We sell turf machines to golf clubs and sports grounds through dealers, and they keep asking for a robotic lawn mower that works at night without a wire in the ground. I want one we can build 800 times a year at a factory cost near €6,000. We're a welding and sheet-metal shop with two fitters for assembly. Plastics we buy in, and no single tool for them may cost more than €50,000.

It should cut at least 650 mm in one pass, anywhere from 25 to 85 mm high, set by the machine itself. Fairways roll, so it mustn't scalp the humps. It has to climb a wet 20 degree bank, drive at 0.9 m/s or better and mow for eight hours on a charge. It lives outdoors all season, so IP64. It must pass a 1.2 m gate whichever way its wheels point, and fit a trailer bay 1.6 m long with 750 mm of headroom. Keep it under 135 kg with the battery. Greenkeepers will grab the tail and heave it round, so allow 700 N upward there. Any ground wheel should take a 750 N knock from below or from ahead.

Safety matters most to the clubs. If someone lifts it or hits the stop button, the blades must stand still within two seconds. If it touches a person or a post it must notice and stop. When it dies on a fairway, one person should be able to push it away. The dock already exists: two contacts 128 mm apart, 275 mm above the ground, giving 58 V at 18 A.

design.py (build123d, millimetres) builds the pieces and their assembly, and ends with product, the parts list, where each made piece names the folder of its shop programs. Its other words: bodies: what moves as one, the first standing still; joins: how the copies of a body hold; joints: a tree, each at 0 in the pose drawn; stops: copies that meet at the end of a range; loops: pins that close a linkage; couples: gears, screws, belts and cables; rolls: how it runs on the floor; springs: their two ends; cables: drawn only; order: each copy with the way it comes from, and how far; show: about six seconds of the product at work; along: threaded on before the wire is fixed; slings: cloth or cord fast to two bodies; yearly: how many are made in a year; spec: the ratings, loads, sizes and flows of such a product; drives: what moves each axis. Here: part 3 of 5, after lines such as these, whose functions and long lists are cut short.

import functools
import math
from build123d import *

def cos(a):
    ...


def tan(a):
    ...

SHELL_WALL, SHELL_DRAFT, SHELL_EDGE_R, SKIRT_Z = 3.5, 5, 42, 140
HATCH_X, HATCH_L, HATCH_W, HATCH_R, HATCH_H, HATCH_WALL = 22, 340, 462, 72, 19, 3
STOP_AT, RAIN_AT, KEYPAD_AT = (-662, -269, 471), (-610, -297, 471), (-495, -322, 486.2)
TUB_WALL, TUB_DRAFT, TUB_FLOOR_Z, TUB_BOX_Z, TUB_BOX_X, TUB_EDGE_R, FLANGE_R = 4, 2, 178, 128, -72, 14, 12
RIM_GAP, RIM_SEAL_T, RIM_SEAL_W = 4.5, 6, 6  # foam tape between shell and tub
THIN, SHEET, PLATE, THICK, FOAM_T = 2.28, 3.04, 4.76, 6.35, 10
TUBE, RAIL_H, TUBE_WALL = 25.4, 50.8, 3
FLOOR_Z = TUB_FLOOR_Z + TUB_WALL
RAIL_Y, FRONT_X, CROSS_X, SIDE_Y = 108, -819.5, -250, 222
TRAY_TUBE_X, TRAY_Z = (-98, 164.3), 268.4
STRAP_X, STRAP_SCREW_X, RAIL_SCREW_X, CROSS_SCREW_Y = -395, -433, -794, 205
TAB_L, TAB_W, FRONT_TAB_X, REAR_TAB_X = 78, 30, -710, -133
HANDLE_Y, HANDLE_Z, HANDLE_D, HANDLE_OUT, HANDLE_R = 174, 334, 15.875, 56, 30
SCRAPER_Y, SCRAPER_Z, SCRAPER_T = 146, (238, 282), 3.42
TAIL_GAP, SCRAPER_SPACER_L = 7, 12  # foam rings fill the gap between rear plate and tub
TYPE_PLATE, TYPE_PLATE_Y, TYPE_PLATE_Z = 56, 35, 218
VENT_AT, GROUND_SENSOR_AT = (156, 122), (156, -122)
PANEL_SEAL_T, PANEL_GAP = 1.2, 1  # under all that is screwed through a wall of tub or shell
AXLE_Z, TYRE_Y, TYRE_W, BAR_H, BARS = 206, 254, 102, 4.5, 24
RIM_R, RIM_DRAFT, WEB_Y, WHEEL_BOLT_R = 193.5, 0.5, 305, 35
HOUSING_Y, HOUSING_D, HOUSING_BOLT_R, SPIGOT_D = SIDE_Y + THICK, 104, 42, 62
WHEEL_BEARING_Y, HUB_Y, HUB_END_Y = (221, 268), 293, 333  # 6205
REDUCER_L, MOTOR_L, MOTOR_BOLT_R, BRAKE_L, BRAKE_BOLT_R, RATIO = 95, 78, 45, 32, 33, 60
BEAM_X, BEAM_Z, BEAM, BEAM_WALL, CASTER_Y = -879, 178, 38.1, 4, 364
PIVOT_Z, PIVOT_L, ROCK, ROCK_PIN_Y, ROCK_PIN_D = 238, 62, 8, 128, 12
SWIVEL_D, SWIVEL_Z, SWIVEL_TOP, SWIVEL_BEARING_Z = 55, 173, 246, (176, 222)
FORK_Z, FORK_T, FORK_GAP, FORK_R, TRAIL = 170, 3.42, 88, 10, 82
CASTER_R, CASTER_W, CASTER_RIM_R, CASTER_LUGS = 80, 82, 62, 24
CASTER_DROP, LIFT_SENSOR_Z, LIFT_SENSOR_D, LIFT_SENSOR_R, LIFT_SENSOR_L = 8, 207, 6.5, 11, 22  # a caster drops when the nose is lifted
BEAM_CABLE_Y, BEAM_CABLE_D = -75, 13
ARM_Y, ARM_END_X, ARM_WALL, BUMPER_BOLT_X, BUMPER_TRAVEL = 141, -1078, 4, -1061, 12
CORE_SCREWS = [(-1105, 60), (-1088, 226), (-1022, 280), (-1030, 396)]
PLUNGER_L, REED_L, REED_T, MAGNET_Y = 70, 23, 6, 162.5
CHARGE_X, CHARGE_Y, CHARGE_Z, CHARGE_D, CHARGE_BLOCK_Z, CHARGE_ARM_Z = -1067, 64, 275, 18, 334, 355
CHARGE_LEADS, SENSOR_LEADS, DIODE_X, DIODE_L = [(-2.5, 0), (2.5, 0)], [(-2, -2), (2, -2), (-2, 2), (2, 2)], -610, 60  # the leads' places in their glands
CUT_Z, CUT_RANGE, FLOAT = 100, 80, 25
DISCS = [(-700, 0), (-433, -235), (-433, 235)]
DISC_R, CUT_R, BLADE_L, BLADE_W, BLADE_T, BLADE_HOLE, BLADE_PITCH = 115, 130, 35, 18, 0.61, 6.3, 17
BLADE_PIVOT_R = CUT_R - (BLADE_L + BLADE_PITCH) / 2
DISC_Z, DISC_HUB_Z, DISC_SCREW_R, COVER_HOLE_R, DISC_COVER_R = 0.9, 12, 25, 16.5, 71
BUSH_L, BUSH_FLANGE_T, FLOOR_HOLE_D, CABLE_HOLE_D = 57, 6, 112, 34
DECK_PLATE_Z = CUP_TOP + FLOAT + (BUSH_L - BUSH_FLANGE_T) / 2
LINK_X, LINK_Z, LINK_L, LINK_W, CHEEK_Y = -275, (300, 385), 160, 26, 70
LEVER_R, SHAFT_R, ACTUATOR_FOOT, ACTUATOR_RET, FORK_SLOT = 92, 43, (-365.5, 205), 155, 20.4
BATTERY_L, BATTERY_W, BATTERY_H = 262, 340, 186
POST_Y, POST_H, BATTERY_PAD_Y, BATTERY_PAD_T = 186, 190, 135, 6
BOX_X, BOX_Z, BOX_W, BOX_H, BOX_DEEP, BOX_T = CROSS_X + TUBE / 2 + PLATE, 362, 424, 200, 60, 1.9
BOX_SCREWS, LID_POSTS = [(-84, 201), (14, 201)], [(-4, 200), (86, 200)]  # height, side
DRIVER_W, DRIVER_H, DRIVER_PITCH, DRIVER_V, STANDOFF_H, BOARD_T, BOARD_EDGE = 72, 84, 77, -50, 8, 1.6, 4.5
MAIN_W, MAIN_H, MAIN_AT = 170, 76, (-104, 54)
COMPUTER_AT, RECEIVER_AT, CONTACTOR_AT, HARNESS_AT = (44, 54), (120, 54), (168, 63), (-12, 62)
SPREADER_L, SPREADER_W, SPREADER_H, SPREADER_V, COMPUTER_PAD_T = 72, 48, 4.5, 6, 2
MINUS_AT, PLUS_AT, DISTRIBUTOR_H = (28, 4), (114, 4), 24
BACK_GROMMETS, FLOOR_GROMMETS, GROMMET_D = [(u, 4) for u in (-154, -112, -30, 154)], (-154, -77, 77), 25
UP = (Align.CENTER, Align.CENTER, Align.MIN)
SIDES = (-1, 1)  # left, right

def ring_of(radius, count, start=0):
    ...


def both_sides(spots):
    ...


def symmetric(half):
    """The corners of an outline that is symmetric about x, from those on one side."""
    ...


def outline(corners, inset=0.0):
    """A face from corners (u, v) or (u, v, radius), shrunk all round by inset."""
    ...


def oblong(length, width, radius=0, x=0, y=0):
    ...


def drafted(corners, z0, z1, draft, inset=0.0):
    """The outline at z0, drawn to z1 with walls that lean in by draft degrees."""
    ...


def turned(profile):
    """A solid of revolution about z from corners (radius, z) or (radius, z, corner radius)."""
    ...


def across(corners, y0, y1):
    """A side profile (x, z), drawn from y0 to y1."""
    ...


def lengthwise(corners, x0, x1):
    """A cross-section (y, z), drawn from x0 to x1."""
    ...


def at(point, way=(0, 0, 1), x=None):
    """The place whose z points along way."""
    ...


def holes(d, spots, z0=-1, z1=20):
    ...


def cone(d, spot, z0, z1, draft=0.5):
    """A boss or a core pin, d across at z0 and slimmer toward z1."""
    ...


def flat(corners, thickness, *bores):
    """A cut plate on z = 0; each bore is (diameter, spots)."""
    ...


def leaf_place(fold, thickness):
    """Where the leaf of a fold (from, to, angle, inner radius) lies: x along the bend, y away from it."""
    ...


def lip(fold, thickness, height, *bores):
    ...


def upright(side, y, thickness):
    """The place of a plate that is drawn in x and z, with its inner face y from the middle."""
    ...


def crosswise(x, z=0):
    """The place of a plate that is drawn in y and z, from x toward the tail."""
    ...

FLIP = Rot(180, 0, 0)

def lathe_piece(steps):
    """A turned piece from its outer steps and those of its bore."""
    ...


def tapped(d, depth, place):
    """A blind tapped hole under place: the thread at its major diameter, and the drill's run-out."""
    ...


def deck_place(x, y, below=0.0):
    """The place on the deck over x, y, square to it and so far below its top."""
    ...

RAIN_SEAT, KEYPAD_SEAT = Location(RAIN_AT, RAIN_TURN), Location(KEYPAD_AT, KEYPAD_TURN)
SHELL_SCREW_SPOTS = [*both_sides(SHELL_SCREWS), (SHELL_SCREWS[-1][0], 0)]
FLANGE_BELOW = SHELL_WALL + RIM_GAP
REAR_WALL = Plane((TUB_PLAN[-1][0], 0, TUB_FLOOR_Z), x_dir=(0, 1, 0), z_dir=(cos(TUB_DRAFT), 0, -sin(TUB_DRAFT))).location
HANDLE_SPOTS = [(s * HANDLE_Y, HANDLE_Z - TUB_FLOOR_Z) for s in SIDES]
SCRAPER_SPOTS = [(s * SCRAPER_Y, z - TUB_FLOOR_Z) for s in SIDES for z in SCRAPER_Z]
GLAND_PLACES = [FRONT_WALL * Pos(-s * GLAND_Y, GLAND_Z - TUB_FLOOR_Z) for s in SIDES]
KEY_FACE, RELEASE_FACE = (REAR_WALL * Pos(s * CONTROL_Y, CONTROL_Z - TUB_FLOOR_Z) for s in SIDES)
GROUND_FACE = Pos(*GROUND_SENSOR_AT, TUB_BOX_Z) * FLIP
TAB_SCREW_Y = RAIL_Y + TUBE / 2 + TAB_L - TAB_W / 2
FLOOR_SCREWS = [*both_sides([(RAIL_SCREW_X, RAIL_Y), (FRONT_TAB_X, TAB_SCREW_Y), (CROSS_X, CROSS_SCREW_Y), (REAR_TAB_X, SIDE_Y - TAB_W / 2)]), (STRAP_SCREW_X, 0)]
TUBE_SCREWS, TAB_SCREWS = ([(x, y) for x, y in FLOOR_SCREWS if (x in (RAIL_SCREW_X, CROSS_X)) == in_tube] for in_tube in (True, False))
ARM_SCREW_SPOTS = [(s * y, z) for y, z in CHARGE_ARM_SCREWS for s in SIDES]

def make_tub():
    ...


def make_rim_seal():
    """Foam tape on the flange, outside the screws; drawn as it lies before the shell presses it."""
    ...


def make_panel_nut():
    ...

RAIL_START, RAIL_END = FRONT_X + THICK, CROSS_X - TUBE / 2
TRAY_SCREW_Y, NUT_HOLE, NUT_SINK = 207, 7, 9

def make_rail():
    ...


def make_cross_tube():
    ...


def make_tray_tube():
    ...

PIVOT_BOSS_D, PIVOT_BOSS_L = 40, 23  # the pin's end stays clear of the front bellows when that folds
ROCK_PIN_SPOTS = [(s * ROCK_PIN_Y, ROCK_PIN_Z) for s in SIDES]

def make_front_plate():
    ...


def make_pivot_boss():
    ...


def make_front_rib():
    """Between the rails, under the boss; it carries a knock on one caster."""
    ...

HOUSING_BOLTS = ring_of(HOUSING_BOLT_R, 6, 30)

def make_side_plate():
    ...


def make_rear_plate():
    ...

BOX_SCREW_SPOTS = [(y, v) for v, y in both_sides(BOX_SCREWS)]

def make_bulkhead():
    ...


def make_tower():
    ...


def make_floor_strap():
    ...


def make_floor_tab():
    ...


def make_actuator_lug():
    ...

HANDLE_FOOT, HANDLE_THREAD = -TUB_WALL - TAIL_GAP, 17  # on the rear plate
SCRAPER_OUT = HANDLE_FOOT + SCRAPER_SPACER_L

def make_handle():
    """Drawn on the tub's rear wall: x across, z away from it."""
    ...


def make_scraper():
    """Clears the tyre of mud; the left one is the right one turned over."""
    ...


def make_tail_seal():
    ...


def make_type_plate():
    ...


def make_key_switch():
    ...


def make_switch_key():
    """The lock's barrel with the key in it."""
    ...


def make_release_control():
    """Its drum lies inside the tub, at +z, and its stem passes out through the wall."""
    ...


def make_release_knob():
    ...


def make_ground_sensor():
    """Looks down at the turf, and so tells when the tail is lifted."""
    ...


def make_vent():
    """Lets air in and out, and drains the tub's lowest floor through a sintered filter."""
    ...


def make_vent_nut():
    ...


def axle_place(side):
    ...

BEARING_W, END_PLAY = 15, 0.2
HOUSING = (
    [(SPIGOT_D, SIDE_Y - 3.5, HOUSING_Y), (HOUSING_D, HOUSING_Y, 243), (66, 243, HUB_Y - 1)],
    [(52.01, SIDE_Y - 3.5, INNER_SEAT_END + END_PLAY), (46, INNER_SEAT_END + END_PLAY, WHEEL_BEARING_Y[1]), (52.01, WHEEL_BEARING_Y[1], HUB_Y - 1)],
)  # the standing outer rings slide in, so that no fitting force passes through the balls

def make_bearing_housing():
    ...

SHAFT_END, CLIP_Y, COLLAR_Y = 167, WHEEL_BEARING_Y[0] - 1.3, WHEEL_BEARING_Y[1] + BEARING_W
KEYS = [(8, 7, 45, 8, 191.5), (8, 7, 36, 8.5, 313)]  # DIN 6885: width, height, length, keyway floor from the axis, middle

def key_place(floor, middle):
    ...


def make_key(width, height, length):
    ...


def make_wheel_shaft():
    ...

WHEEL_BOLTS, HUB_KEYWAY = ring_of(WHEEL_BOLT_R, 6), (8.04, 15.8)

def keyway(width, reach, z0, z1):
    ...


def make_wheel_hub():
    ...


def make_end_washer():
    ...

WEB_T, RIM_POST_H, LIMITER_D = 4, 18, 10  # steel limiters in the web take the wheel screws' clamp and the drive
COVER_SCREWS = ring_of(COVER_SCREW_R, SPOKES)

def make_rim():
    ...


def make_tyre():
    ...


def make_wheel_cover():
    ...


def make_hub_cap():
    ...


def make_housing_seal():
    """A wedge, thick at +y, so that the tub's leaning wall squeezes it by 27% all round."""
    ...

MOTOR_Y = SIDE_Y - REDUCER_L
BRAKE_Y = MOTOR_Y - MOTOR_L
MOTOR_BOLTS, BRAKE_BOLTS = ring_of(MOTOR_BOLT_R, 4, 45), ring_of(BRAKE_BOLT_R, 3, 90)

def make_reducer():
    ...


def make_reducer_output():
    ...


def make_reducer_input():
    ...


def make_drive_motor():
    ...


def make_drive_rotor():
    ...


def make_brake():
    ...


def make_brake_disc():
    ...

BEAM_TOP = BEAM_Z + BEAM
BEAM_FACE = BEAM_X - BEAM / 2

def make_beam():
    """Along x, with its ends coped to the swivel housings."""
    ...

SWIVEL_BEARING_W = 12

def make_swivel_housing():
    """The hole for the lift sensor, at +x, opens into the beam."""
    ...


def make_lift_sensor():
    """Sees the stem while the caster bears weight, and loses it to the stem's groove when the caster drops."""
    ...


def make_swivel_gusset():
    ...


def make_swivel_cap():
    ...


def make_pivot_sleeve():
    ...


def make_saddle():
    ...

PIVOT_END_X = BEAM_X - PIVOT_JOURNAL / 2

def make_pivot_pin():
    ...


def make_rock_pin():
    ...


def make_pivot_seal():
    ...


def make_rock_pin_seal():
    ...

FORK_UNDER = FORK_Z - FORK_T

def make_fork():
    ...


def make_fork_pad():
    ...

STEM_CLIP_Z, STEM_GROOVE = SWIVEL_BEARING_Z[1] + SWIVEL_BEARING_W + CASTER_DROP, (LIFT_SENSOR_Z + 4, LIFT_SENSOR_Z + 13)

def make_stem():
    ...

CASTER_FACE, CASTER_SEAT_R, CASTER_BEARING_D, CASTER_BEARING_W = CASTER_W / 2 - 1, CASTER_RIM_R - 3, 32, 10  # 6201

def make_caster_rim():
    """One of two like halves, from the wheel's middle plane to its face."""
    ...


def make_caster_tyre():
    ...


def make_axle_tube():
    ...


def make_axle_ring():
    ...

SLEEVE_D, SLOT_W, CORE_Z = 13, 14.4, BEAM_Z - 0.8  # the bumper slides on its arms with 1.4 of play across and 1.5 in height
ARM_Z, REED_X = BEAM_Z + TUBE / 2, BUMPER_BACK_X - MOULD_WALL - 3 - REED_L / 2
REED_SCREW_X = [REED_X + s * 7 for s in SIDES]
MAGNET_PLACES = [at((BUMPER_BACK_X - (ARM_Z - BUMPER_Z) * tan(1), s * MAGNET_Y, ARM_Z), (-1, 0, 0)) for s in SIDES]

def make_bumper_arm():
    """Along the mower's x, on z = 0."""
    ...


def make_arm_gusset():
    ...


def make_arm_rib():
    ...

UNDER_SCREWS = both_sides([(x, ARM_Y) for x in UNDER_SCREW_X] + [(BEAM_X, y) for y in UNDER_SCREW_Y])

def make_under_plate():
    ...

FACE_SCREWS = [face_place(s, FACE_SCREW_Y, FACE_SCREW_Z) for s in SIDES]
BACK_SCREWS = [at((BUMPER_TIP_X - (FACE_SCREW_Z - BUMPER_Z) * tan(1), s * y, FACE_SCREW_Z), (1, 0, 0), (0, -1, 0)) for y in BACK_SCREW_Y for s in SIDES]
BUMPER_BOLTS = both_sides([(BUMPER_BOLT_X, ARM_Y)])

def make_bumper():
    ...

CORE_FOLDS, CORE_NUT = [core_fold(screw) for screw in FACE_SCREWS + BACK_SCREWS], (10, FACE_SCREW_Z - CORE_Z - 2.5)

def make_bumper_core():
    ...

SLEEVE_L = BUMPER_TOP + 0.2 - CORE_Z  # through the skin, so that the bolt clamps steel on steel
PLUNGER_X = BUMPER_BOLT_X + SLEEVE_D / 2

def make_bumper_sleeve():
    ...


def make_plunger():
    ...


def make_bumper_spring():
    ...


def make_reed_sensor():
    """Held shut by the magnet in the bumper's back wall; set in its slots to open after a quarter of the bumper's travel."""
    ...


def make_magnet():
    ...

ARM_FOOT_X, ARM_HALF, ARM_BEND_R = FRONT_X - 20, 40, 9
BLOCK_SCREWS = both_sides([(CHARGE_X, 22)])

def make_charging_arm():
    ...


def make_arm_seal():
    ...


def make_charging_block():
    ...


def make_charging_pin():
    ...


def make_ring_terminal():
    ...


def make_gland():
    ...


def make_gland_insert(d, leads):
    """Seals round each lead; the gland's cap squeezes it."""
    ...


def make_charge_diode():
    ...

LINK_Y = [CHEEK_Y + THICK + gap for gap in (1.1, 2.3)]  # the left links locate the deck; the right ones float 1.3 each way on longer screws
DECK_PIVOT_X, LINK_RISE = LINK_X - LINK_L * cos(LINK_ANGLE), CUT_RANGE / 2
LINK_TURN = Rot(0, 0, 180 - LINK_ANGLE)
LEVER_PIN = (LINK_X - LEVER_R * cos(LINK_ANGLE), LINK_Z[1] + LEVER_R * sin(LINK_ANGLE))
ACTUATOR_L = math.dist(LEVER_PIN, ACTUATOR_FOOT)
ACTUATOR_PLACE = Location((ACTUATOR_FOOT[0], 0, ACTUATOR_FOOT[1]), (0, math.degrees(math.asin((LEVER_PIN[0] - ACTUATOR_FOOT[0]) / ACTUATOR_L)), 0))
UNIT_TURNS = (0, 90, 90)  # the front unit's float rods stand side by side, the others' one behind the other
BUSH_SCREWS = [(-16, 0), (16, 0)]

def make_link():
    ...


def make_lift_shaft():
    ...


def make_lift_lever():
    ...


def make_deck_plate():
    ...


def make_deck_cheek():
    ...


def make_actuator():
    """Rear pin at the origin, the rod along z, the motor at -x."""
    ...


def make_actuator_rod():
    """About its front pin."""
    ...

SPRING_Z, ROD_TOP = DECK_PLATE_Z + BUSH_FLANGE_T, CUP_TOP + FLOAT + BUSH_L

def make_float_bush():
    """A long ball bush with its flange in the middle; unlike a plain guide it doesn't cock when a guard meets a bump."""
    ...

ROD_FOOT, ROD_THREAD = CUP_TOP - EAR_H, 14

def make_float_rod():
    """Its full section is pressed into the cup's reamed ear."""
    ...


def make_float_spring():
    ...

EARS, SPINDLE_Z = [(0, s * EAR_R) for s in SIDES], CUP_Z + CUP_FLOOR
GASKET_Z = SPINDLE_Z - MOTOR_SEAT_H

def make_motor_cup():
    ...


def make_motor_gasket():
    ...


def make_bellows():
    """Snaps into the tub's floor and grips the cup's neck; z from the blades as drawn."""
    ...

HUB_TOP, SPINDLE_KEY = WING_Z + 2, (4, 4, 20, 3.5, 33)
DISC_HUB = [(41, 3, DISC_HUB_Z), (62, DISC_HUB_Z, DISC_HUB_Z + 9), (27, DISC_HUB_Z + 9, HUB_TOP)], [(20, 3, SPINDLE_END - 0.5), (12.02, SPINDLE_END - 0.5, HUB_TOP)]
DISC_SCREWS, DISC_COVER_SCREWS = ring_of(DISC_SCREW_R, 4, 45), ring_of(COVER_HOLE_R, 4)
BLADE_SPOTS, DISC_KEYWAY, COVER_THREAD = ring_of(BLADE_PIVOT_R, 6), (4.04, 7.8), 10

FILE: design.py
def make_disc_hub():
    with BuildPart() as hub:
        add(lathe_piece(DISC_HUB))
        add([keyway(*DISC_KEYWAY, 3, HUB_TOP), *holes(4, DISC_SCREWS, DISC_HUB_Z, DISC_HUB_Z + 9)], mode=Mode.SUBTRACT)
        add([tapped(4, COVER_THREAD, Pos(*spot, 3) * FLIP) for spot in DISC_COVER_SCREWS], mode=Mode.SUBTRACT)
    return hub.part


def make_disc():
    seat, top = DISC_HUB_Z - 3.5, DISC_Z + 3.5
    with BuildPart() as disc:
        add(turned([(20.6, seat), (44, seat, 8), (DISC_COVER_R - 3, DISC_Z, 8), (DISC_R, DISC_Z, 1), (DISC_R - 0.2, top + 4.5), (DISC_R - 2.6, top + 4.5), (DISC_R - 2.8, top, 1), (DISC_COVER_R - 2.5, top, 8), (44.5, DISC_HUB_Z, 8), (20.7, DISC_HUB_Z)]))
        add([cone(11, spot, DISC_Z + 1, DISC_Z + 9, 2) for spot in BLADE_SPOTS])
        add([Rot(0, 0, 60 * k) * drafted(oblong(44, 2.2, 0, 79), DISC_Z + 3.3, top + 4, 1) for k in range(6)])
        add(holes(5, BLADE_SPOTS) + holes(4.5, DISC_SCREWS), mode=Mode.SUBTRACT)
    return disc.part


def make_disc_cover():
    with BuildPart() as cover:
        add(turned([(9, 1), (24, 1, 2), (27, -8, 3), (46, -8, 12), (DISC_COVER_R, DISC_Z - 2.3), (DISC_COVER_R, DISC_Z - 0.3), (45.8, -6, 10), (28.5, -6, 1), (25.5, 3, 4), (9, 3)]))
        add(holes(4.5, DISC_COVER_SCREWS), mode=Mode.SUBTRACT)
    return cover.part


BEVEL = 18


def blade_blank():
    return flat(oblong(BLADE_L, BLADE_W, 0.5), BLADE_T, (BLADE_HOLE, [(s * BLADE_PITCH / 2, 0) for s in SIDES]))


def make_blade():
    """About the middle of its underside, with both long edges ground."""
    with BuildPart() as blade:
        add(blade_blank())
        add([lengthwise([(s * BLADE_W / 2, 0.05), (s * (BLADE_W / 2 - 2), 0.05 + 2 * tan(BEVEL)), (s * BLADE_W / 2, 1)], -20, 20) for s in SIDES], mode=Mode.SUBTRACT)
    return blade.part


def make_blade_screw():
    """Its shoulder's end on z = 0, the thread toward -z."""
    with BuildPart() as screw:
        add(turned([(0, -7), (2, -7), (2, 0), (3, 0), (3, 1), (5, 1), (5, 3.2, 1.6), (0, 3.2)]))
        add(cross_recess(5, 3.2, 1.8), mode=Mode.SUBTRACT)
    return screw.part


# ---------------------------------------------------------------- battery and electronics
TRAY_L, TRAY_W = BATTERY_L / 2 + 1 - 2.5, BATTERY_W / 2 + 1 - 2.5
TRAY_FOLDS = [((-TRAY_L, -150), (-TRAY_L, 150), 90, 2.5), ((TRAY_L, 150), (TRAY_L, -150), 90, 2.5), ((-94, TRAY_W), (-30, TRAY_W), 90, 2.5), ((-30, -TRAY_W), (-94, -TRAY_W), 90, 2.5)]
TRAY_SPOTS, POST_SPOTS = both_sides([(x - HATCH_X, TRAY_SCREW_Y) for x in TRAY_TUBE_X]), both_sides([(0, POST_Y)])


def make_battery_tray():
    front, back, edge = -TRAY_L, TRAY_SPOTS[-1][0] + 10, TRAY_SCREW_Y + 10
    half = [(front, edge, 4), (-100, edge, 4), (-100, TRAY_W, 3), (-24, TRAY_W, 3), (-24, POST_Y + 11, 4), (24, POST_Y + 11, 4), (24, TRAY_W, 3), (100, TRAY_W, 3), (100, edge, 4), (back, edge, 4), (back, 165, 4), (TRAY_L, 165, 3)]
    with BuildPart() as tray:
        add(flat(symmetric(half), SHEET, (5.8, TRAY_SPOTS), (6.6, POST_SPOTS), (130, [(0, -80), (0, 80)])))
        for fold in TRAY_FOLDS:
            add(lip(fold, SHEET, 24))
    return tray.part


BATTERY_PLUG = (-40, 150, BATTERY_H)


def make_battery():
    with BuildPart() as battery:
        add(drafted(oblong(BATTERY_L, BATTERY_W, 28), 0, BATTERY_H, 0))
        fillet(battery.edges().filter_by(Plane.XY), 5)
        for s in SIDES:  # carrying handles
            with BuildSketch(Plane.YZ.offset(s * 60 - 9)):
                add(outline(oblong(120, 52, 12, 0, BATTERY_H)) - outline(oblong(96, 36, 6, 0, BATTERY_H)))
            extrude(amount=18)
        with Locations(BATTERY_PLUG):
            Box(36, 30, 18, align=UP)  # keyed plug
    return battery.part


def make_battery_bar():
    """Holds the battery down; both of its screws are reached through the hatch."""
    return flat(oblong(30, 2 * POST_Y + 20, 8), PLATE, (6.6, POST_SPOTS))


def make_battery_pad():
    return flat(oblong(25, 60), BATTERY_PAD_T)


BOX_PLACE = crosswise(BOX_X, BOX_Z)
BOX_U, BOX_V = BOX_W / 2 - BOX_T - 2, BOX_H / 2 - BOX_T - 2
BOX_FOLDS = [((-BOX_U + 1, BOX_V), (BOX_U - 1, BOX_V), 90, 2), ((BOX_U - 1, -BOX_V), (-BOX_U + 1, -BOX_V), 90, 2), ((BOX_U, BOX_V - 1), (BOX_U, -BOX_V + 1), 90, 2), ((-BOX_U, -BOX_V + 1), (-BOX_U, BOX_V - 1), 90, 2)]
DRIVER_SPOTS = [(k * DRIVER_PITCH, DRIVER_V) for k in range(-2, 3)]
LID_SPOTS = [(y, v) for v, y in both_sides(LID_POSTS)]
FLOOR_GROMMET_Z, LID_GROMMET = 26, (118, 63)


def board_holes(width, height):
    """In the corners, and in the middle of a long board's sides."""
    return [(x, y) for x, y, r in oblong(width - 2 * BOARD_EDGE, height - 2 * BOARD_EDGE)] + both_sides([(0, height / 2 - BOARD_EDGE)]) * (width > 150)


MODULES = [*[(spot, DRIVER_W, DRIVER_H) for spot in DRIVER_SPOTS], (MAIN_AT, MAIN_W, MAIN_H), (COMPUTER_AT, 100, 76), (RECEIVER_AT, 44, 70)]
STANDOFFS = [(u + x, v + y) for (u, v), width, height in MODULES for x, y in board_holes(width, height)]
CONTACTOR_SCREWS = [(CONTACTOR_AT[0], CONTACTOR_AT[1] + s * 24) for s in SIDES]
DISTRIBUTOR_FEET, HARNESS_SCREWS = [(-18, 0), (18, 0)], [(-30.55, 0), (30.55, 0)]  # D-sub, shell size 5
DISTRIBUTOR_SCREWS = [(u + x, v + y) for u, v in (MINUS_AT, PLUS_AT) for x, y in DISTRIBUTOR_FEET]
BOX_NUTS = LID_SPOTS + CONTACTOR_SCREWS + DISTRIBUTOR_SCREWS


def make_electronics_box():
    with BuildPart() as box:
        add(flat(oblong(2 * BOX_U, 2 * BOX_V), BOX_T, (4.2, STANDOFFS), (5, BOX_SCREW_SPOTS), (5.4, BOX_NUTS), (GROMMET_D, BACK_GROMMETS)))
        for fold in BOX_FOLDS:
            add(lip(fold, BOX_T, BOX_DEEP - 2.3, *([(GROMMET_D, [(BOX_U - 1 - u, FLOOR_GROMMET_Z - BOX_T - 2) for u in FLOOR_GROMMETS])] if fold is BOX_FOLDS[1] else [])))
    return box.part


def make_box_lid():
    with BuildPart() as lid:
        add(flat(oblong(BOX_W, BOX_H, 4), BOX_T, (4.5, LID_SPOTS), (GROMMET_D, [LID_GROMMET]), (3.2, [(HARNESS_AT[0] + x, HARNESS_AT[1] + y) for x, y in HARNESS_SCREWS])))
        extrude(outline(oblong(53.6, 12.4, 2, *HARNESS_AT)), BOX_T, mode=Mode.SUBTRACT)
    return lid.part


SOCKET_DEEP, LOCK_H, HOOD_L = 9, 5, 30


def make_harness_socket():
    """Its flange lies on the lid's inner face, at z = 0."""
    with BuildPart() as socket:
        add(drafted(oblong(67, 15.4, 1), -4, 0, 0))
        add(drafted(oblong(52, 10.8, 2), -SOCKET_DEEP, BOX_T + LOCK_H - 0.1, 0))
        add(holes(3, HARNESS_SCREWS, -4, 0), mode=Mode.SUBTRACT)
    return socket.part


def make_harness_plug():
    """Its flange lies on the screw locks, at z = 0, and the leads leave its hood at +y."""
    with BuildPart() as plug:
        add(flat(oblong(67, 15.4, 1), 2, (3.2, HARNESS_SCREWS)))
        add(drafted(oblong(54, 15.4, 2), -4.5, HOOD_L, 0))
        add(drafted(oblong(52.1, 10.9, 2), -4.5, 0, 0), mode=Mode.SUBTRACT)
    return plug.part


def make_distributor():
    with BuildPart() as block:
        add(flat(oblong(46, 20, 3), 3, (4.5, DISTRIBUTOR_FEET)))
        Box(27, 20, DISTRIBUTOR_H, align=UP)
    return block.part


def make_board(width, height):
    return flat(oblong(width, height, 2), BOARD_T, (3.2, board_holes(width, height)))


def make_driver_board():
    return make_board(DRIVER_W, DRIVER_H)


def make_main_board():
    return make_board(MAIN_W, MAIN_H)


def make_gap_pad():
    return flat(oblong(54, 24, 2), 8)


def make_computer_pad():
    """Squeezed between the computer's heat spreader and the box's wall."""
    return flat(oblong(SPREADER_L, SPREADER_W, 2, 0, SPREADER_V), COMPUTER_PAD_T)


def make_computer():
    with BuildPart() as computer:
        add(make_board(100, 76))
        with Locations((0, SPREADER_V, -SPREADER_H)):
            Box(SPREADER_L, SPREADER_W, SPREADER_H, align=UP)  # processor under its heat spreader, toward the wall
        with Locations((0, -29, BOARD_T)), GridLocations(19, 0, 4, 1):
            Box(16, 16, 13, align=UP)  # sockets
    return computer.part


def make_receiver():
    with BuildPart() as receiver:
        add(make_board(44, 70))
        with Locations((0, 4, BOARD_T)):
            Box(32, 38, 4, align=UP)
        add(holes(6.4, [(-6, -26), (6, -26)], BOARD_T, 11))  # SMA sockets
    return receiver.part


def make_contactor():
    with BuildPart() as contactor:
        add(flat(oblong(40, 58, 6), 3, (4.5, [(0, -24), (0, 24)])))
        Cylinder(19.5, 40, align=UP)
        add(holes(5, [(-9, 0), (9, 0)], 39, 48))
    return contactor.part


# ---------------------------------------------------------------- standard parts
def cross_recess(width, top, depth):
    return [Rot(0, 0, a) * across([(-width / 2, top + 0.1), (0, top - depth), (width / 2, top + 0.1)], -0.45, 0.45) for a in (0, 90)]


def hexagon(across_flats, z0, z1):
    return drafted(ring_of(across_flats / 2 / cos(30), 6), z0, z1, 0)


HEADS = {  # diameter, height, key
    "ISO4762": {3: (5.5, 3, 2.5), 4: (7, 4, 3), 5: (8.5, 5, 4), 6: (10, 6, 5), 8: (13, 8, 6)},
    "ISO7380": {4: (7.6, 2.2, 2.5), 5: (9.5, 2.75, 3), 6: (10.5, 3.3, 4), 8: (14, 4.4, 5)},
    "ISO7045": {3: (5.6, 2.4, 0), 4: (8, 3.1, 0)},
    "TAPPING": {3.5: (6.6, 2.9, 0)},
    "ISO4017": {12: (18, 7.5, 0)},
}


@functools.cache
def make_screw(standard, d, length):
    head, height, key = HEADS[standard][d]
    tip = [(0, -length), (d * 0.1, -length), (d / 2, d * 0.8 - length)] if standard == "TAPPING" else [(0, -length), (d * 0.38, -length), (d / 2, d * 0.12 - length)]
    crown = {"ISO4762": [(head / 2, height, d / 10)], "ISO7380": [(head / 2, height * 0.2), (head * 0.42, height * 0.75, head * 0.3), (head * 0.2, height)]}.get(standard, [(head / 2, height, height * 0.55)])
    with BuildPart() as screw:
        if standard == "ISO4017":
            add([turned([*tip, (d / 2, 0), (0, 0)]), hexagon(head, 0, height)])
        else:
            add(turned([*tip, (d / 2, 0), (head / 2, 0), *crown, (0, height)]))
            add(hexagon(key, height * 0.45, height + 1) if key else cross_recess(head * 0.6, height, height * 0.7), mode=Mode.SUBTRACT)
    return screw.part


def make_shoulder_screw(d, length, thread, reach, head, height, key):
    """ISO 7379; the shoulder's end lies on z = 0."""
    with BuildPart() as screw:
        add(lathe_piece(([(thread, -reach, 0), (d - 0.03, 0, length), (head, length, length + height)], [], 0.3)))
        add(hexagon(key, length + height * 0.4, length + height), mode=Mode.SUBTRACT)
    return screw.part


def make_lock_nut(d):
    flats, height, total = {5: (8, 4.7, 6.2), 6: (10, 5.2, 7), 8: (13, 6.8, 9.2), 12: (18, 10.8, 14.4)}[d]
    with BuildPart() as nut:
        add([hexagon(flats, 0, height), cone(flats * 0.94, (0, 0), height, total, 15)])
        add(holes(d, [(0, 0)]), mode=Mode.SUBTRACT)
    return nut.part


def make_thin_nut():
    with BuildPart() as nut:
        add(hexagon(13, 0, 4))
        add(holes(8, [(0, 0)]), mode=Mode.SUBTRACT)
    return nut.part


def make_ring(bore, outside, height):
    """A washer or a spacer."""
    with BuildPart() as ring:
        Cylinder(outside / 2, height, align=UP)
        Cylinder(bore / 2, height, align=UP, mode=Mode.SUBTRACT)
    return ring.part


def make_bearing_rings(bore, outside, width):
    def row(gap):  # the row of balls is a ridge on the inner ring
        race, start, end = bore + 0.32 * (outside - bore) + 2 * gap, 0.3 * width - gap, 0.7 * width + gap
        return [(race, 0, start), (race + 0.4 * (outside - bore), start, end), (race, end, width)]

    return lathe_piece((row(0), [(bore, 0, width)], 0.4)), lathe_piece(([(outside, 0, width)], row(0.05), 0.4))


def make_shaft_seal():
    with BuildPart() as seal:
        add(turned([(15, 0), (26.08, 0, 0.5), (26.08, 7, 0.5), (24, 7), (24, 1.8), (18, 1.8), (18, 6), (15, 5.5), (16, 2.5)]))
    return seal.part


def make_circlip(groove, width, lug):
    """DIN 471, 1.2 thick."""
    with BuildPart() as clip:
        with BuildSketch():
            with Locations((0, width / 5)):
                Circle(groove / 2 + width * 0.8)
            with Locations((0, -groove / 2 - lug / 2 + 1)):
                RectangleRounded(12, lug + 2, 1.5)
            Circle(groove / 2, mode=Mode.SUBTRACT)
            with Locations((0, -groove / 2)):
                Rectangle(3.6, 4 * lug, mode=Mode.SUBTRACT)
                with Locations((-4, 0.6 - lug / 2), (4, 0.6 - lug / 2)):
                    Circle(1, mode=Mode.SUBTRACT)
        extrude(amount=1.2)
    return clip.part


def make_flanged_bush(bore, outside, length, flange, thickness):
    return lathe_piece(([(outside, thickness - length, 0), (flange, 0, thickness)], [(bore + 0.05, thickness - length, thickness)], 0.3))


def make_spacer_rivet_nut():
    return lathe_piece(([(6.9, -14.5, 0), (10, 0, RIM_GAP)], [(5, -14.5, -9), (5.6, -9, RIM_GAP)], 0.1))


def make_closed_rivet_nut():
    with BuildPart() as nut:
        add(turned([(0, -19), (3.45, -19), (3.45, 0), (5, 0), (5, 1), (2.8, 1), (2.8, -9), (2.5, -9), (2.5, -17.5), (0, -17.5)]))
    return nut.part


def make_sunk_rivet_nut():
    with BuildPart() as nut:
        add(turned([(2.5, -11.5), (3.45, -11.5), (3.45, -1.05), (NUT_SINK / 2, 0), (2.8, 0), (2.8, -6), (2.5, -6)]))
    return nut.part


def make_clinch_nut():
    return lathe_piece(([(5.4, -0.9, 0), (7.9, 0, 2)], [(4, -0.9, 2)], 0.05))


def make_insert():
    return lathe_piece(([(5, -6, 0)], [(4, -6, 0)], 0.05))


def make_post(d, flats, height, stud, depth):
    """A male-female hexagon standoff."""
    with BuildPart() as post:
        add([hexagon(flats, 0, height), *holes(d, [(0, 0)], -stud, 0)])
        add(holes(d, [(0, 0)], height - depth, height), mode=Mode.SUBTRACT)
    return post.part


def make_grommet(hole, panel):
    r, rim = hole / 2, hole / 2 + (2 if hole > 20 else 1)
    with BuildPart() as grommet:
        add(turned([(r - 3, -2), (r, -2), (rim, -0.6), (rim, 0), (r, 0), (r, panel), (rim, panel), (rim, panel + 0.6), (r, panel + 2), (r - 3, panel + 2)]))
    return grommet.part


def make_cable_clip():
    """For cables along x."""
    with BuildPart() as clip:
        add(flat(oblong(19, 18, 2), 2))
        add(lengthwise(oblong(14, 12, 3, 0, 6.5), -4, 4))
        add(lengthwise(oblong(11, 9, 1.5, 0, 6.5), -4, 4), mode=Mode.SUBTRACT)
    return clip.part


# ---------------------------------------------------------------- places
HOME = Location()
AXLES = [axle_place(s) for s in SIDES]
SWIVELS = [Pos(BEAM_X, s * CASTER_Y, 0) for s in SIDES]
LIFT_SENSORS = [at((BEAM_X, s * (CASTER_Y - LIFT_SENSOR_R), LIFT_SENSOR_Z), (0, -s, 0)) for s in SIDES]
CASTER_HUBS = [(BEAM_X + TRAIL, s * CASTER_Y, CASTER_R) for s in SIDES]
CASTER_HALVES = [at(hub, (0, s, 0)) for hub in CASTER_HUBS for s in SIDES]
CUTTER_PLACES = [Pos(x, y, CUT_Z) for x, y in DISCS]
UNITS = [Location((x, y, CUT_Z), (0, 0, turn)) for (x, y), turn in zip(DISCS, UNIT_TURNS)]
ROD_PLACES = [unit * Pos(spot) for unit in UNITS for spot in EARS]
BLADE_PLACES = [unit * Rot(0, 0, 60 * k) * Pos(BLADE_PIVOT_R, 0, 0) for unit in UNITS for k in range(6)]
PIVOTS = [(x, s, z + rise) for z in LINK_Z for s in SIDES for x, rise in ((LINK_X, 0), (DECK_PIVOT_X, LINK_RISE))]
LINK_SCREWS = [[at((x, s * (CHEEK_Y + THICK), z), (0, s, 0)) for x, s, z in PIVOTS if s == side] for side in SIDES]
ACTUATOR_PINS = [at((x, -15, z), (0, 1, 0)) for x, z in (ACTUATOR_FOOT, LEVER_PIN)]
ARM_LINES = [at((PLUNGER_X, s * ARM_Y, ARM_Z), (1, 0, 0)) for s in SIDES]
CORE_NUT_PLACES = [Pos(0, 0, CORE_Z - THIN) * leaf_place(fold, THIN) * Pos(*CORE_NUT, THIN) for fold in CORE_FOLDS]
PIVOT_PLACE = at((PIVOT_END_X, 0, PIVOT_Z), (1, 0, 0))
CLIP_PLACES = [Pos(x, s * RAIL_Y, FLOOR_Z + RAIL_H) for s in SIDES for x in (-700, -520, -340)]
GAP_PADS = DRIVER_SPOTS + [(MAIN_AT[0] + u, MAIN_AT[1] + 10) for u in (-9, 47)]  # under each bridge, and under the main board's converters
PIN_PLACES = [Pos(CHARGE_X, s * CHARGE_Y, CHARGE_BLOCK_Z) for s in SIDES]
BATTERY_PLACE = Pos(HATCH_X, 0, TRAY_Z + SHEET)
GROMMET_PLACES = [
    *[BOX_PLACE * Pos(spot) for spot in BACK_GROMMETS],
    *[BOX_PLACE * at((u, -BOX_H / 2, FLOOR_GROMMET_Z), (0, 1, 0)) for u in FLOOR_GROMMETS],
    BOX_PLACE * Pos(*LID_GROMMET, BOX_T + BOX_DEEP),
]
PANEL_FACES = [Pos(STOP_AT), RAIN_SEAT, *GLAND_PLACES, GROUND_FACE, KEY_FACE, RELEASE_FACE * Pos(0, 0, -TUB_WALL) * FLIP]
PANEL_PLACES = [face * Pos(0, 0, -wall) for face, wall in zip(PANEL_FACES, [SHELL_WALL] * 2 + [TUB_WALL] * 5)]
STOP_PLACE, RAIN_PLACE, LEFT_GLAND, RIGHT_GLAND, GROUND_PLACE, KEY_PLACE, RELEASE_PLACE = (face * Pos(0, 0, PANEL_GAP) for face in PANEL_FACES)
SOCKET_PLACE = BOX_PLACE * Pos(*HARNESS_AT, BOX_T + BOX_DEEP)
PLUG_PLACE = SOCKET_PLACE * Pos(0, 0, BOX_T + LOCK_H)


def spread(places, spots=((0, 0),), z=0, turn=HOME):
    """Each spot at height z on each place."""
    return [place * Pos(x, y, z) * turn for place in (places if isinstance(places, list) else [places]) for x, y in spots]


def lay(piece, *where, **how):
    return [place * piece for place in spread(*where, **how)]


if __name__ == "__main__":
    tapping, short_tapping = make_screw("TAPPING", 3.5, 13), make_screw("TAPPING", 3.5, 9.5)
    wheel_inner, wheel_outer = make_bearing_rings(25, 52, BEARING_W)
    swivel_inner, swivel_outer = make_bearing_rings(20, 42, SWIVEL_BEARING_W)
    caster_inner, caster_outer = make_bearing_rings(12, CASTER_BEARING_D, CASTER_BEARING_W)
    wheel_seats = [axle * Pos(0, 0, y) for axle in AXLES for y in WHEEL_BEARING_Y]
    swivel_seats = [swivel * Pos(0, 0, z) for swivel in SWIVELS for z in SWIVEL_BEARING_Z]
    link, clinch_nut, thin_nut, end_washer, large_washer = make_link(), make_clinch_nut(), make_thin_nut(), make_end_washer(), make_ring(6.4, 18, 1.6)
    assembly = Compound(children=[
        # welded frame
        *lay(make_rail(), [Pos(RAIL_START, s * RAIL_Y, FLOOR_Z) for s in SIDES]),  # Rail
        Location((CROSS_X, 0, FLOOR_Z), (0, 0, 90)) * make_cross_tube(),  # Cross tube-1
        *lay(make_tray_tube(), [Location((x, 0, TRAY_Z - TUBE), (0, 0, 90)) for x in TRAY_TUBE_X]),  # Tray tube
        crosswise(FRONT_X) * make_front_plate(),  # Front plate-1
        at((FRONT_X, 0, PIVOT_Z), (1, 0, 0)) * make_pivot_boss(),  # Pivot boss-1
        Pos(RAIL_START, 0, PIVOT_Z - PIVOT_BOSS_D / 2 - THICK) * make_front_rib(),  # Front rib-1
        *lay(make_side_plate(), [Pos(0, 0, AXLE_Z) * upright(s, SIDE_Y, THICK) for s in SIDES]),  # Side plate
        REAR_WALL * Pos(0, 0, HANDLE_FOOT - THICK) * make_rear_plate(),  # Rear plate-1
        crosswise(CROSS_X + TUBE / 2, BOX_Z) * make_bulkhead(),  # Bulkhead-1

        *lay(make_tower(), [Pos(LINK_X, 0, LINK_Z[0]) * upright(s, CHEEK_Y, THICK) for s in SIDES]),  # Tower
        Pos(STRAP_X, 0, FLOOR_Z) * make_floor_strap(),  # Floor strap-1
        *lay(make_floor_tab(), [place for s in SIDES for place in (Location((FRONT_TAB_X, s * TAB_SCREW_Y, FLOOR_Z), (0, 0, -90 * s)), Location((REAR_TAB_X, s * (SIDE_Y - TAB_W / 2), FLOOR_Z), (0, 0, 180)))]),  # Floor tab
        *lay(make_actuator_lug(), [Pos(ACTUATOR_FOOT[0], 0, ACTUATOR_FOOT[1]) * upright(s, FORK_SLOT / 2, PLATE) for s in SIDES]),  # Actuator lug
        *lay(make_sunk_rivet_nut(), [*spread(HOME, TUBE_SCREWS, FLOOR_Z, FLIP), *spread(Pos(HATCH_X, 0, TRAY_Z), TRAY_SPOTS)]),  # Frame nut
        *lay(make_cable_clip(), CLIP_PLACES),  # Cable clip
        Pos(DIODE_X, RAIL_Y, FLOOR_Z + RAIL_H) * make_charge_diode(),  # Charge diode-1
        # tub and tail
        HOME * make_tub(),  # Tub-1
        *lay(make_ring(5.3, 16, 2), HOME, FLOOR_SCREWS, TUB_FLOOR_Z - 2),  # Floor washer
        *lay(make_screw("ISO7380", 5, 20), HOME, TUBE_SCREWS, TUB_FLOOR_Z - 2, FLIP),  # Floor screw
        *lay(make_screw("ISO7380", 5, 12), HOME, TAB_SCREWS, TUB_FLOOR_Z - 2, FLIP),  # Tab screw
        *lay(make_spacer_rivet_nut(), [deck_place(x, y, FLANGE_BELOW) for x, y in SHELL_SCREW_SPOTS]),  # Shell nut
        HOME * make_rim_seal(),  # Rim seal-1
        *lay(make_housing_seal(), [axle * Rot(0, 0, 90 - 90 * s) for axle, s in zip(AXLES, SIDES)], z=HOUSING_Y),  # Housing seal
        crosswise(FRONT_X - FOAM_T, PIVOT_Z) * make_pivot_seal(),  # Pivot seal-1
        *lay(make_rock_pin_seal(), crosswise(FRONT_X - FOAM_T), ROCK_PIN_SPOTS),  # Rock pin seal
        Pos(*VENT_AT, TUB_BOX_Z) * FLIP * make_ring(12, 16, PANEL_SEAL_T),  # Vent seal-1
        Pos(*VENT_AT, TUB_BOX_Z - PANEL_GAP) * FLIP * make_vent(),  # Vent-1
        Pos(*VENT_AT, TUB_BOX_Z + TUB_WALL) * make_vent_nut(),  # Vent nut-1
        *lay(make_ring(16, 20, PANEL_SEAL_T), PANEL_FACES),  # Panel seal
        *lay(make_gland(), [LEFT_GLAND, RIGHT_GLAND]),  # Gland
        LEFT_GLAND * Pos(0, 0, 12) * make_gland_insert(3, SENSOR_LEADS),  # Four-hole insert-1
        RIGHT_GLAND * Pos(0, 0, 12) * make_gland_insert(4, CHARGE_LEADS),  # Two-hole insert-1
        GROUND_PLACE * make_ground_sensor(),  # Ground sensor-1
        KEY_PLACE * make_key_switch(),  # Key switch-1
        KEY_PLACE * make_switch_key(),  # Switch key-1
        RELEASE_PLACE * make_release_control(),  # Release control-1
        RELEASE_PLACE * make_release_knob(),  # Release knob-1
        *lay(make_panel_nut(), PANEL_PLACES, turn=FLIP),  # Panel nut
        *lay(make_type_plate(), REAR_WALL, [(s * TYPE_PLATE_Y, TYPE_PLATE_Z - TUB_FLOOR_Z) for s in SIDES]),  # Type plate
        *lay(make_tail_seal(), REAR_WALL, HANDLE_SPOTS + SCRAPER_SPOTS, HANDLE_FOOT),  # Tail seal
        REAR_WALL * Pos(0, HANDLE_Z - TUB_FLOOR_Z) * make_handle(),  # Handle-1
        *lay(make_screw("ISO4762", 8, 20), REAR_WALL, HANDLE_SPOTS, HANDLE_FOOT - THICK, FLIP),  # Handle screw
        *lay(make_ring(6.4, 12, SCRAPER_SPACER_L), REAR_WALL, SCRAPER_SPOTS, HANDLE_FOOT),  # Scraper spacer
        *lay(make_scraper(), [REAR_WALL * Pos(0, 0, SCRAPER_OUT + SCRAPER_T) * Rot(0, 180, 0), REAR_WALL * Pos(0, 0, SCRAPER_OUT)]),  # Scraper
        *lay(make_screw("ISO4762", 6, 25), REAR_WALL, SCRAPER_SPOTS, SCRAPER_OUT + SCRAPER_T),  # Scraper screw
        # rear drives
        *lay(make_reducer(), AXLES),  # Reducer
        *lay(make_reducer_output(), AXLES),  # Reducer output
        *lay(make_reducer_input(), AXLES),  # Reducer input
        *lay(make_drive_motor(), AXLES),  # Drive motor
        *lay(make_drive_rotor(), AXLES),  # Drive rotor
        *lay(make_screw("ISO4762", 5, 20), AXLES, MOTOR_BOLTS, MOTOR_Y - 10, FLIP),  # Drive motor screw
        *lay(make_brake(), AXLES),  # Brake
        *lay(make_brake_disc(), AXLES),  # Brake disc
        *lay(make_screw("ISO4762", 4, 40), AXLES, BRAKE_BOLTS, BRAKE_Y - BRAKE_L, FLIP),  # Brake screw
        *lay(make_bearing_housing(), AXLES),  # Bearing housing
        *lay(make_screw("ISO4762", 6, 30), AXLES, HOUSING_BOLTS, HOUSING[0][1][2]),  # Housing screw
        *lay(wheel_inner, wheel_seats),  # Wheel bearing inner
        *lay(wheel_outer, wheel_seats),  # Wheel bearing outer
        *lay(make_shaft_seal(), AXLES, z=HUB_Y - 1, turn=FLIP),  # Shaft seal
        *lay(make_wheel_shaft(), AXLES),  # Wheel shaft
        *lay(make_circlip(23.9, 3, 4.4), AXLES, z=CLIP_Y + 0.05),  # Shaft circlip
        *lay(make_key(*KEYS[0][:3]), AXLES, turn=key_place(*KEYS[0][3:])),  # Reducer key
        *lay(make_key(*KEYS[1][:3]), AXLES, turn=key_place(*KEYS[1][3:])),  # Hub key
        *lay(make_wheel_hub(), AXLES),  # Wheel hub
        *lay(end_washer, AXLES, z=HUB_END_Y),  # End washer
        *lay(make_screw("ISO4762", 8, 20), AXLES, z=HUB_END_Y + PLATE),  # End screw
        # rear wheels
        *lay(make_rim(), AXLES),  # Rim
        *lay(make_tyre(), AXLES),  # Tyre
        *lay(make_wheel_cover(), AXLES),  # Wheel cover
        *lay(tapping, AXLES, COVER_SCREWS, WEB_Y + RIM_POST_H - 3, FLIP),  # Wheel cover screw
        *lay(make_ring(6.4, LIMITER_D, WEB_T), AXLES, WHEEL_BOLTS, WEB_Y),  # Wheel limiter
        *lay(large_washer, AXLES, WHEEL_BOLTS, WEB_Y + WEB_T),  # Wheel washer
        *lay(make_screw("ISO4762", 6, 16), AXLES, WHEEL_BOLTS, WEB_Y + WEB_T + 1.6),  # Wheel screw
        *lay(make_hub_cap(), AXLES),  # Hub cap
        # front axle
        Location((BEAM_X, 0, BEAM_Z), (0, 0, 90)) * make_beam(),  # Beam-1
        *lay(make_swivel_housing(), [swivel * Rot(0, 0, -90 * s) for swivel, s in zip(SWIVELS, SIDES)]),  # Swivel housing
        *lay(make_lift_sensor(), LIFT_SENSORS),  # Lift sensor
        at((BEAM_FACE, BEAM_CABLE_Y, BEAM_Z + BEAM / 2), (1, 0, 0)) * make_grommet(BEAM_CABLE_D, BEAM_WALL),  # Beam grommet-1
        *lay(make_swivel_gusset(), [Location((BEAM_X, s * CASTER_Y, BEAM_TOP), (0, 0, 90 * s)) for s in SIDES]),  # Swivel gusset
        *lay(make_swivel_cap(), SWIVELS, z=SWIVEL_TOP),  # Swivel cap
        *lay(make_saddle(), [crosswise(x, PIVOT_Z) for x in (BEAM_FACE - THICK, BEAM_FACE + BEAM)]),  # Saddle
        at((BEAM_X, 0, PIVOT_Z), (1, 0, 0)) * make_pivot_sleeve(),  # Pivot sleeve-1
        *lay(make_flanged_bush(25, 28, 21.5, 35, 1.5), [at((BEAM_X + s * PIVOT_L / 2, 0, PIVOT_Z), (s, 0, 0)) for s in SIDES]),  # Pivot bush
        PIVOT_PLACE * make_pivot_pin(),  # Pivot pin-1
        PIVOT_PLACE * FLIP * end_washer,  # Axle washer-1
        PIVOT_PLACE * FLIP * Pos(0, 0, PLATE) * make_screw("ISO4762", 8, 20),  # Axle screw-1
        at((FRONT_X + PIVOT_BOSS_L, 0, PIVOT_Z), (1, 0, 0)) * make_ring(13, 35, 5),  # Pivot washer-1
        at((FRONT_X + PIVOT_BOSS_L + 5, 0, PIVOT_Z), (1, 0, 0)) * make_lock_nut(12),  # Pivot nut-1
        *lay(make_rock_pin(), [at((FRONT_X, y, z), (-1, 0, 0)) for y, z in ROCK_PIN_SPOTS]),  # Rock pin
        *lay(make_lock_nut(12), crosswise(FRONT_X), ROCK_PIN_SPOTS, THICK),  # Rock pin nut
        # casters
        *lay(make_fork(), SWIVELS, z=FORK_UNDER),  # Fork
        *lay(make_fork_pad(), SWIVELS, z=FORK_UNDER - THICK),  # Fork pad
        *lay(make_stem(), SWIVELS),  # Stem
        *lay(swivel_inner, swivel_seats),  # Swivel bearing inner
        *lay(swivel_outer, swivel_seats),  # Swivel bearing outer
        *lay(make_circlip(19, 2.6, 4), SWIVELS, z=STEM_CLIP_Z + 0.05),  # Stem circlip
        *lay(make_caster_rim(), CASTER_HALVES),  # Caster rim
        *lay(make_caster_tyre(), CASTER_HALVES[::2]),  # Caster tyre
        *lay(caster_inner, CASTER_HALVES, z=CASTER_FACE - CASTER_BEARING_W),  # Caster bearing inner
        *lay(caster_outer, CASTER_HALVES, z=CASTER_FACE - CASTER_BEARING_W),  # Caster bearing outer
        *lay(make_axle_tube(), CASTER_HALVES[::2], z=CASTER_BEARING_W - CASTER_FACE),  # Axle tube
        *lay(make_axle_ring(), CASTER_HALVES, z=CASTER_FACE),  # Axle ring
        *lay(make_screw("ISO4017", 12, 110), CASTER_HALVES[1::2], z=FORK_GAP / 2 + FORK_T),  # Axle bolt
        *lay(make_lock_nut(12), CASTER_HALVES[::2], z=FORK_GAP / 2 + FORK_T),  # Axle nut
        # bumper
        *lay(make_bumper_arm(), [Pos(0, s * ARM_Y, BEAM_Z) for s in SIDES]),  # Bumper arm
        *lay(make_arm_gusset(), [Location((BEAM_FACE, s * ARM_Y + t * TUBE / 2, BEAM_Z + TUBE - 3 - PLATE), (0, 0, 135 - 45 * t)) for s in SIDES for t in SIDES]),  # Arm gusset
        *lay(make_arm_rib(), [Pos(BEAM_FACE, s * ARM_Y, BEAM_Z + TUBE) * upright(t, 5, SHEET) for s in SIDES for t in SIDES]),  # Arm rib
        Pos(0, 0, BEAM_Z - SHEET) * make_under_plate(),  # Under plate-1
        *lay(make_ring(4.3, 12, 1), HOME, UNDER_SCREWS, BEAM_Z - SHEET - 1),  # Under plate washer
        *lay(make_screw("ISO7380", 4, 8), HOME, UNDER_SCREWS, BEAM_Z - SHEET - 1, FLIP),  # Under plate screw
        *lay(make_bumper_spring(), ARM_LINES, z=PLUNGER_L),  # Bumper spring
        *lay(make_plunger(), ARM_LINES),  # Plunger
        *lay(make_reed_sensor(), [Pos(REED_X, 0, ARM_Z) * upright(s, ARM_Y + TUBE / 2, REED_T) for s in SIDES]),  # Reed sensor
        *lay(make_screw("ISO4762", 3, 10), [at((x, s * (ARM_Y + TUBE / 2 + REED_T), ARM_Z), (0, s, 0)) for s in SIDES for x in REED_SCREW_X]),  # Reed screw
        HOME * make_bumper(),  # Bumper-1
        *lay(make_magnet(), MAGNET_PLACES),  # Magnet
        Pos(0, 0, CORE_Z - THIN) * make_bumper_core(),  # Bumper core-1
        *lay(make_bumper_sleeve(), HOME, BUMPER_BOLTS, CORE_Z),  # Bumper sleeve
        *lay(make_screw("ISO7380", 8, 45), HOME, BUMPER_BOLTS, CORE_Z + SLEEVE_L),  # Bumper bolt
        *lay(make_lock_nut(8), HOME, BUMPER_BOLTS, CORE_Z - THIN, FLIP),  # Bumper nut
        *lay(tapping, HOME, both_sides(CORE_SCREWS), CORE_Z - THIN, FLIP),  # Core screw
        *lay(clinch_nut, CORE_NUT_PLACES),  # Core nut
        *lay(make_screw("ISO7380", 4, 8), FACE_SCREWS),  # Face screw
        *lay(make_screw("ISO4762", 4, 8), BACK_SCREWS),  # Back screw
        # charging contacts
        Pos(0, 0, CHARGE_ARM_Z) * make_charging_arm(),  # Charging arm-1
        *lay(make_ring(6.4, 12, 20), crosswise(ARM_FOOT_X), ARM_SCREW_SPOTS),  # Arm spacer
        crosswise(ARM_FOOT_X) * make_arm_seal(),  # Arm seal-1
        *lay(make_screw("ISO4762", 6, 35), crosswise(ARM_FOOT_X - THICK), ARM_SCREW_SPOTS, turn=FLIP),  # Arm screw
        Pos(CHARGE_X, 0, CHARGE_BLOCK_Z) * make_charging_block(),  # Charging block-1
        *lay(make_screw("TAPPING", 3.5, 16), HOME, BLOCK_SCREWS, CHARGE_ARM_Z + THICK),  # Block screw
        *lay(make_charging_pin(), PIN_PLACES),  # Charging pin
        *lay(thin_nut, PIN_PLACES, z=3.5),  # Pin nut
        *lay(make_ring_terminal(), [place * Rot(0, 0, 90 - 90 * s) for place, s in zip(PIN_PLACES, SIDES)], z=7.5),  # Ring terminal
        *lay(make_lock_nut(8), PIN_PLACES, z=8.5),  # Terminal nut
        # lift
        *lay(link, [Pos(LINK_X, 0, LINK_Z[0]) * upright(s, y, THICK) * LINK_TURN for s, y in zip(SIDES, LINK_Y)]),  # Lower link
        *lay(link, [Pos(LINK_X, 0, LINK_Z[1]) * upright(s, y, THICK) * LINK_TURN for s, y in zip(SIDES, LINK_Y)]),  # Upper link
        Pos(LINK_X, 0, LINK_Z[1]) * Plane.XZ.location * LINK_TURN * Pos(SHAFT_R, 0, 0) * make_lift_shaft(),  # Lift shaft-1
        *lay(make_lift_lever(), [Pos(LINK_X, 0, LINK_Z[1]) * upright(s, FORK_SLOT / 2, PLATE) * LINK_TURN for s in SIDES], [(SHAFT_R, 0)]),  # Lift lever
        *lay(make_flanged_bush(10, 12, 7, 18, 1), [at((x, s * LINK_Y[s > 0], z), (0, -s, 0)) for x, s, z in PIVOTS]),  # Link bush
        *lay(make_shoulder_screw(10, 8, 8, 13, 16, 7, 5), LINK_SCREWS[0]),  # Link screw
        *lay(make_shoulder_screw(10, 10, 8, 13, 16, 7, 5), LINK_SCREWS[1]),  # Long link screw
        *lay(thin_nut, [at((x, s * CHEEK_Y, z), (0, -s, 0)) for x, s, z in PIVOTS]),  # Link nut
        Pos(0, 0, CUT_Z + DECK_PLATE_Z - THICK) * make_deck_plate(),  # Deck plate-1
        *lay(make_grommet(CABLE_HOLE_D, THICK), CUTTER_PLACES, z=DECK_PLATE_Z - THICK),  # Deck grommet
        *lay(make_deck_cheek(), [Pos(DECK_PIVOT_X, 0, LINK_Z[0] + LINK_RISE) * upright(s, CHEEK_Y, THICK) for s in SIDES]),  # Deck cheek
        ACTUATOR_PLACE * make_actuator(),  # Actuator-1
        ACTUATOR_PLACE * Pos(0, 0, ACTUATOR_L) * make_actuator_rod(),  # Actuator rod-1
        *lay(make_shoulder_screw(6, 30, 5, 9.5, 10, 4.5, 3), ACTUATOR_PINS),  # Actuator pin
        *lay(make_lock_nut(5), ACTUATOR_PINS, turn=FLIP),  # Actuator pin nut
        # cutting units
        *lay(make_float_bush(), ROD_PLACES),  # Float bush
        *lay(make_screw("ISO4762", 4, 8), ROD_PLACES, BUSH_SCREWS, SPRING_Z - 4.1),  # Bush screw
        *lay(make_float_rod(), ROD_PLACES),  # Float rod
        *lay(make_float_spring(), ROD_PLACES, z=SPRING_Z),  # Float spring
        *lay(make_ring(6.4, 30, 1.5), ROD_PLACES, z=ROD_TOP),  # Float washer
        *lay(make_screw("ISO7380", 6, 12), ROD_PLACES, z=ROD_TOP + 1.5),  # Float screw
        *lay(large_washer, ROD_PLACES, z=ROD_FOOT - 1.6),  # Rod washer
        *lay(make_screw("ISO7380", 6, 12), ROD_PLACES, z=ROD_FOOT - 1.6, turn=FLIP),  # Rod screw
        *lay(make_motor_cup(), UNITS),  # Motor cup
        *lay(make_motor_gasket(), UNITS, z=GASKET_Z),  # Motor gasket
        *lay(make_bellows(), UNITS),  # Bellows
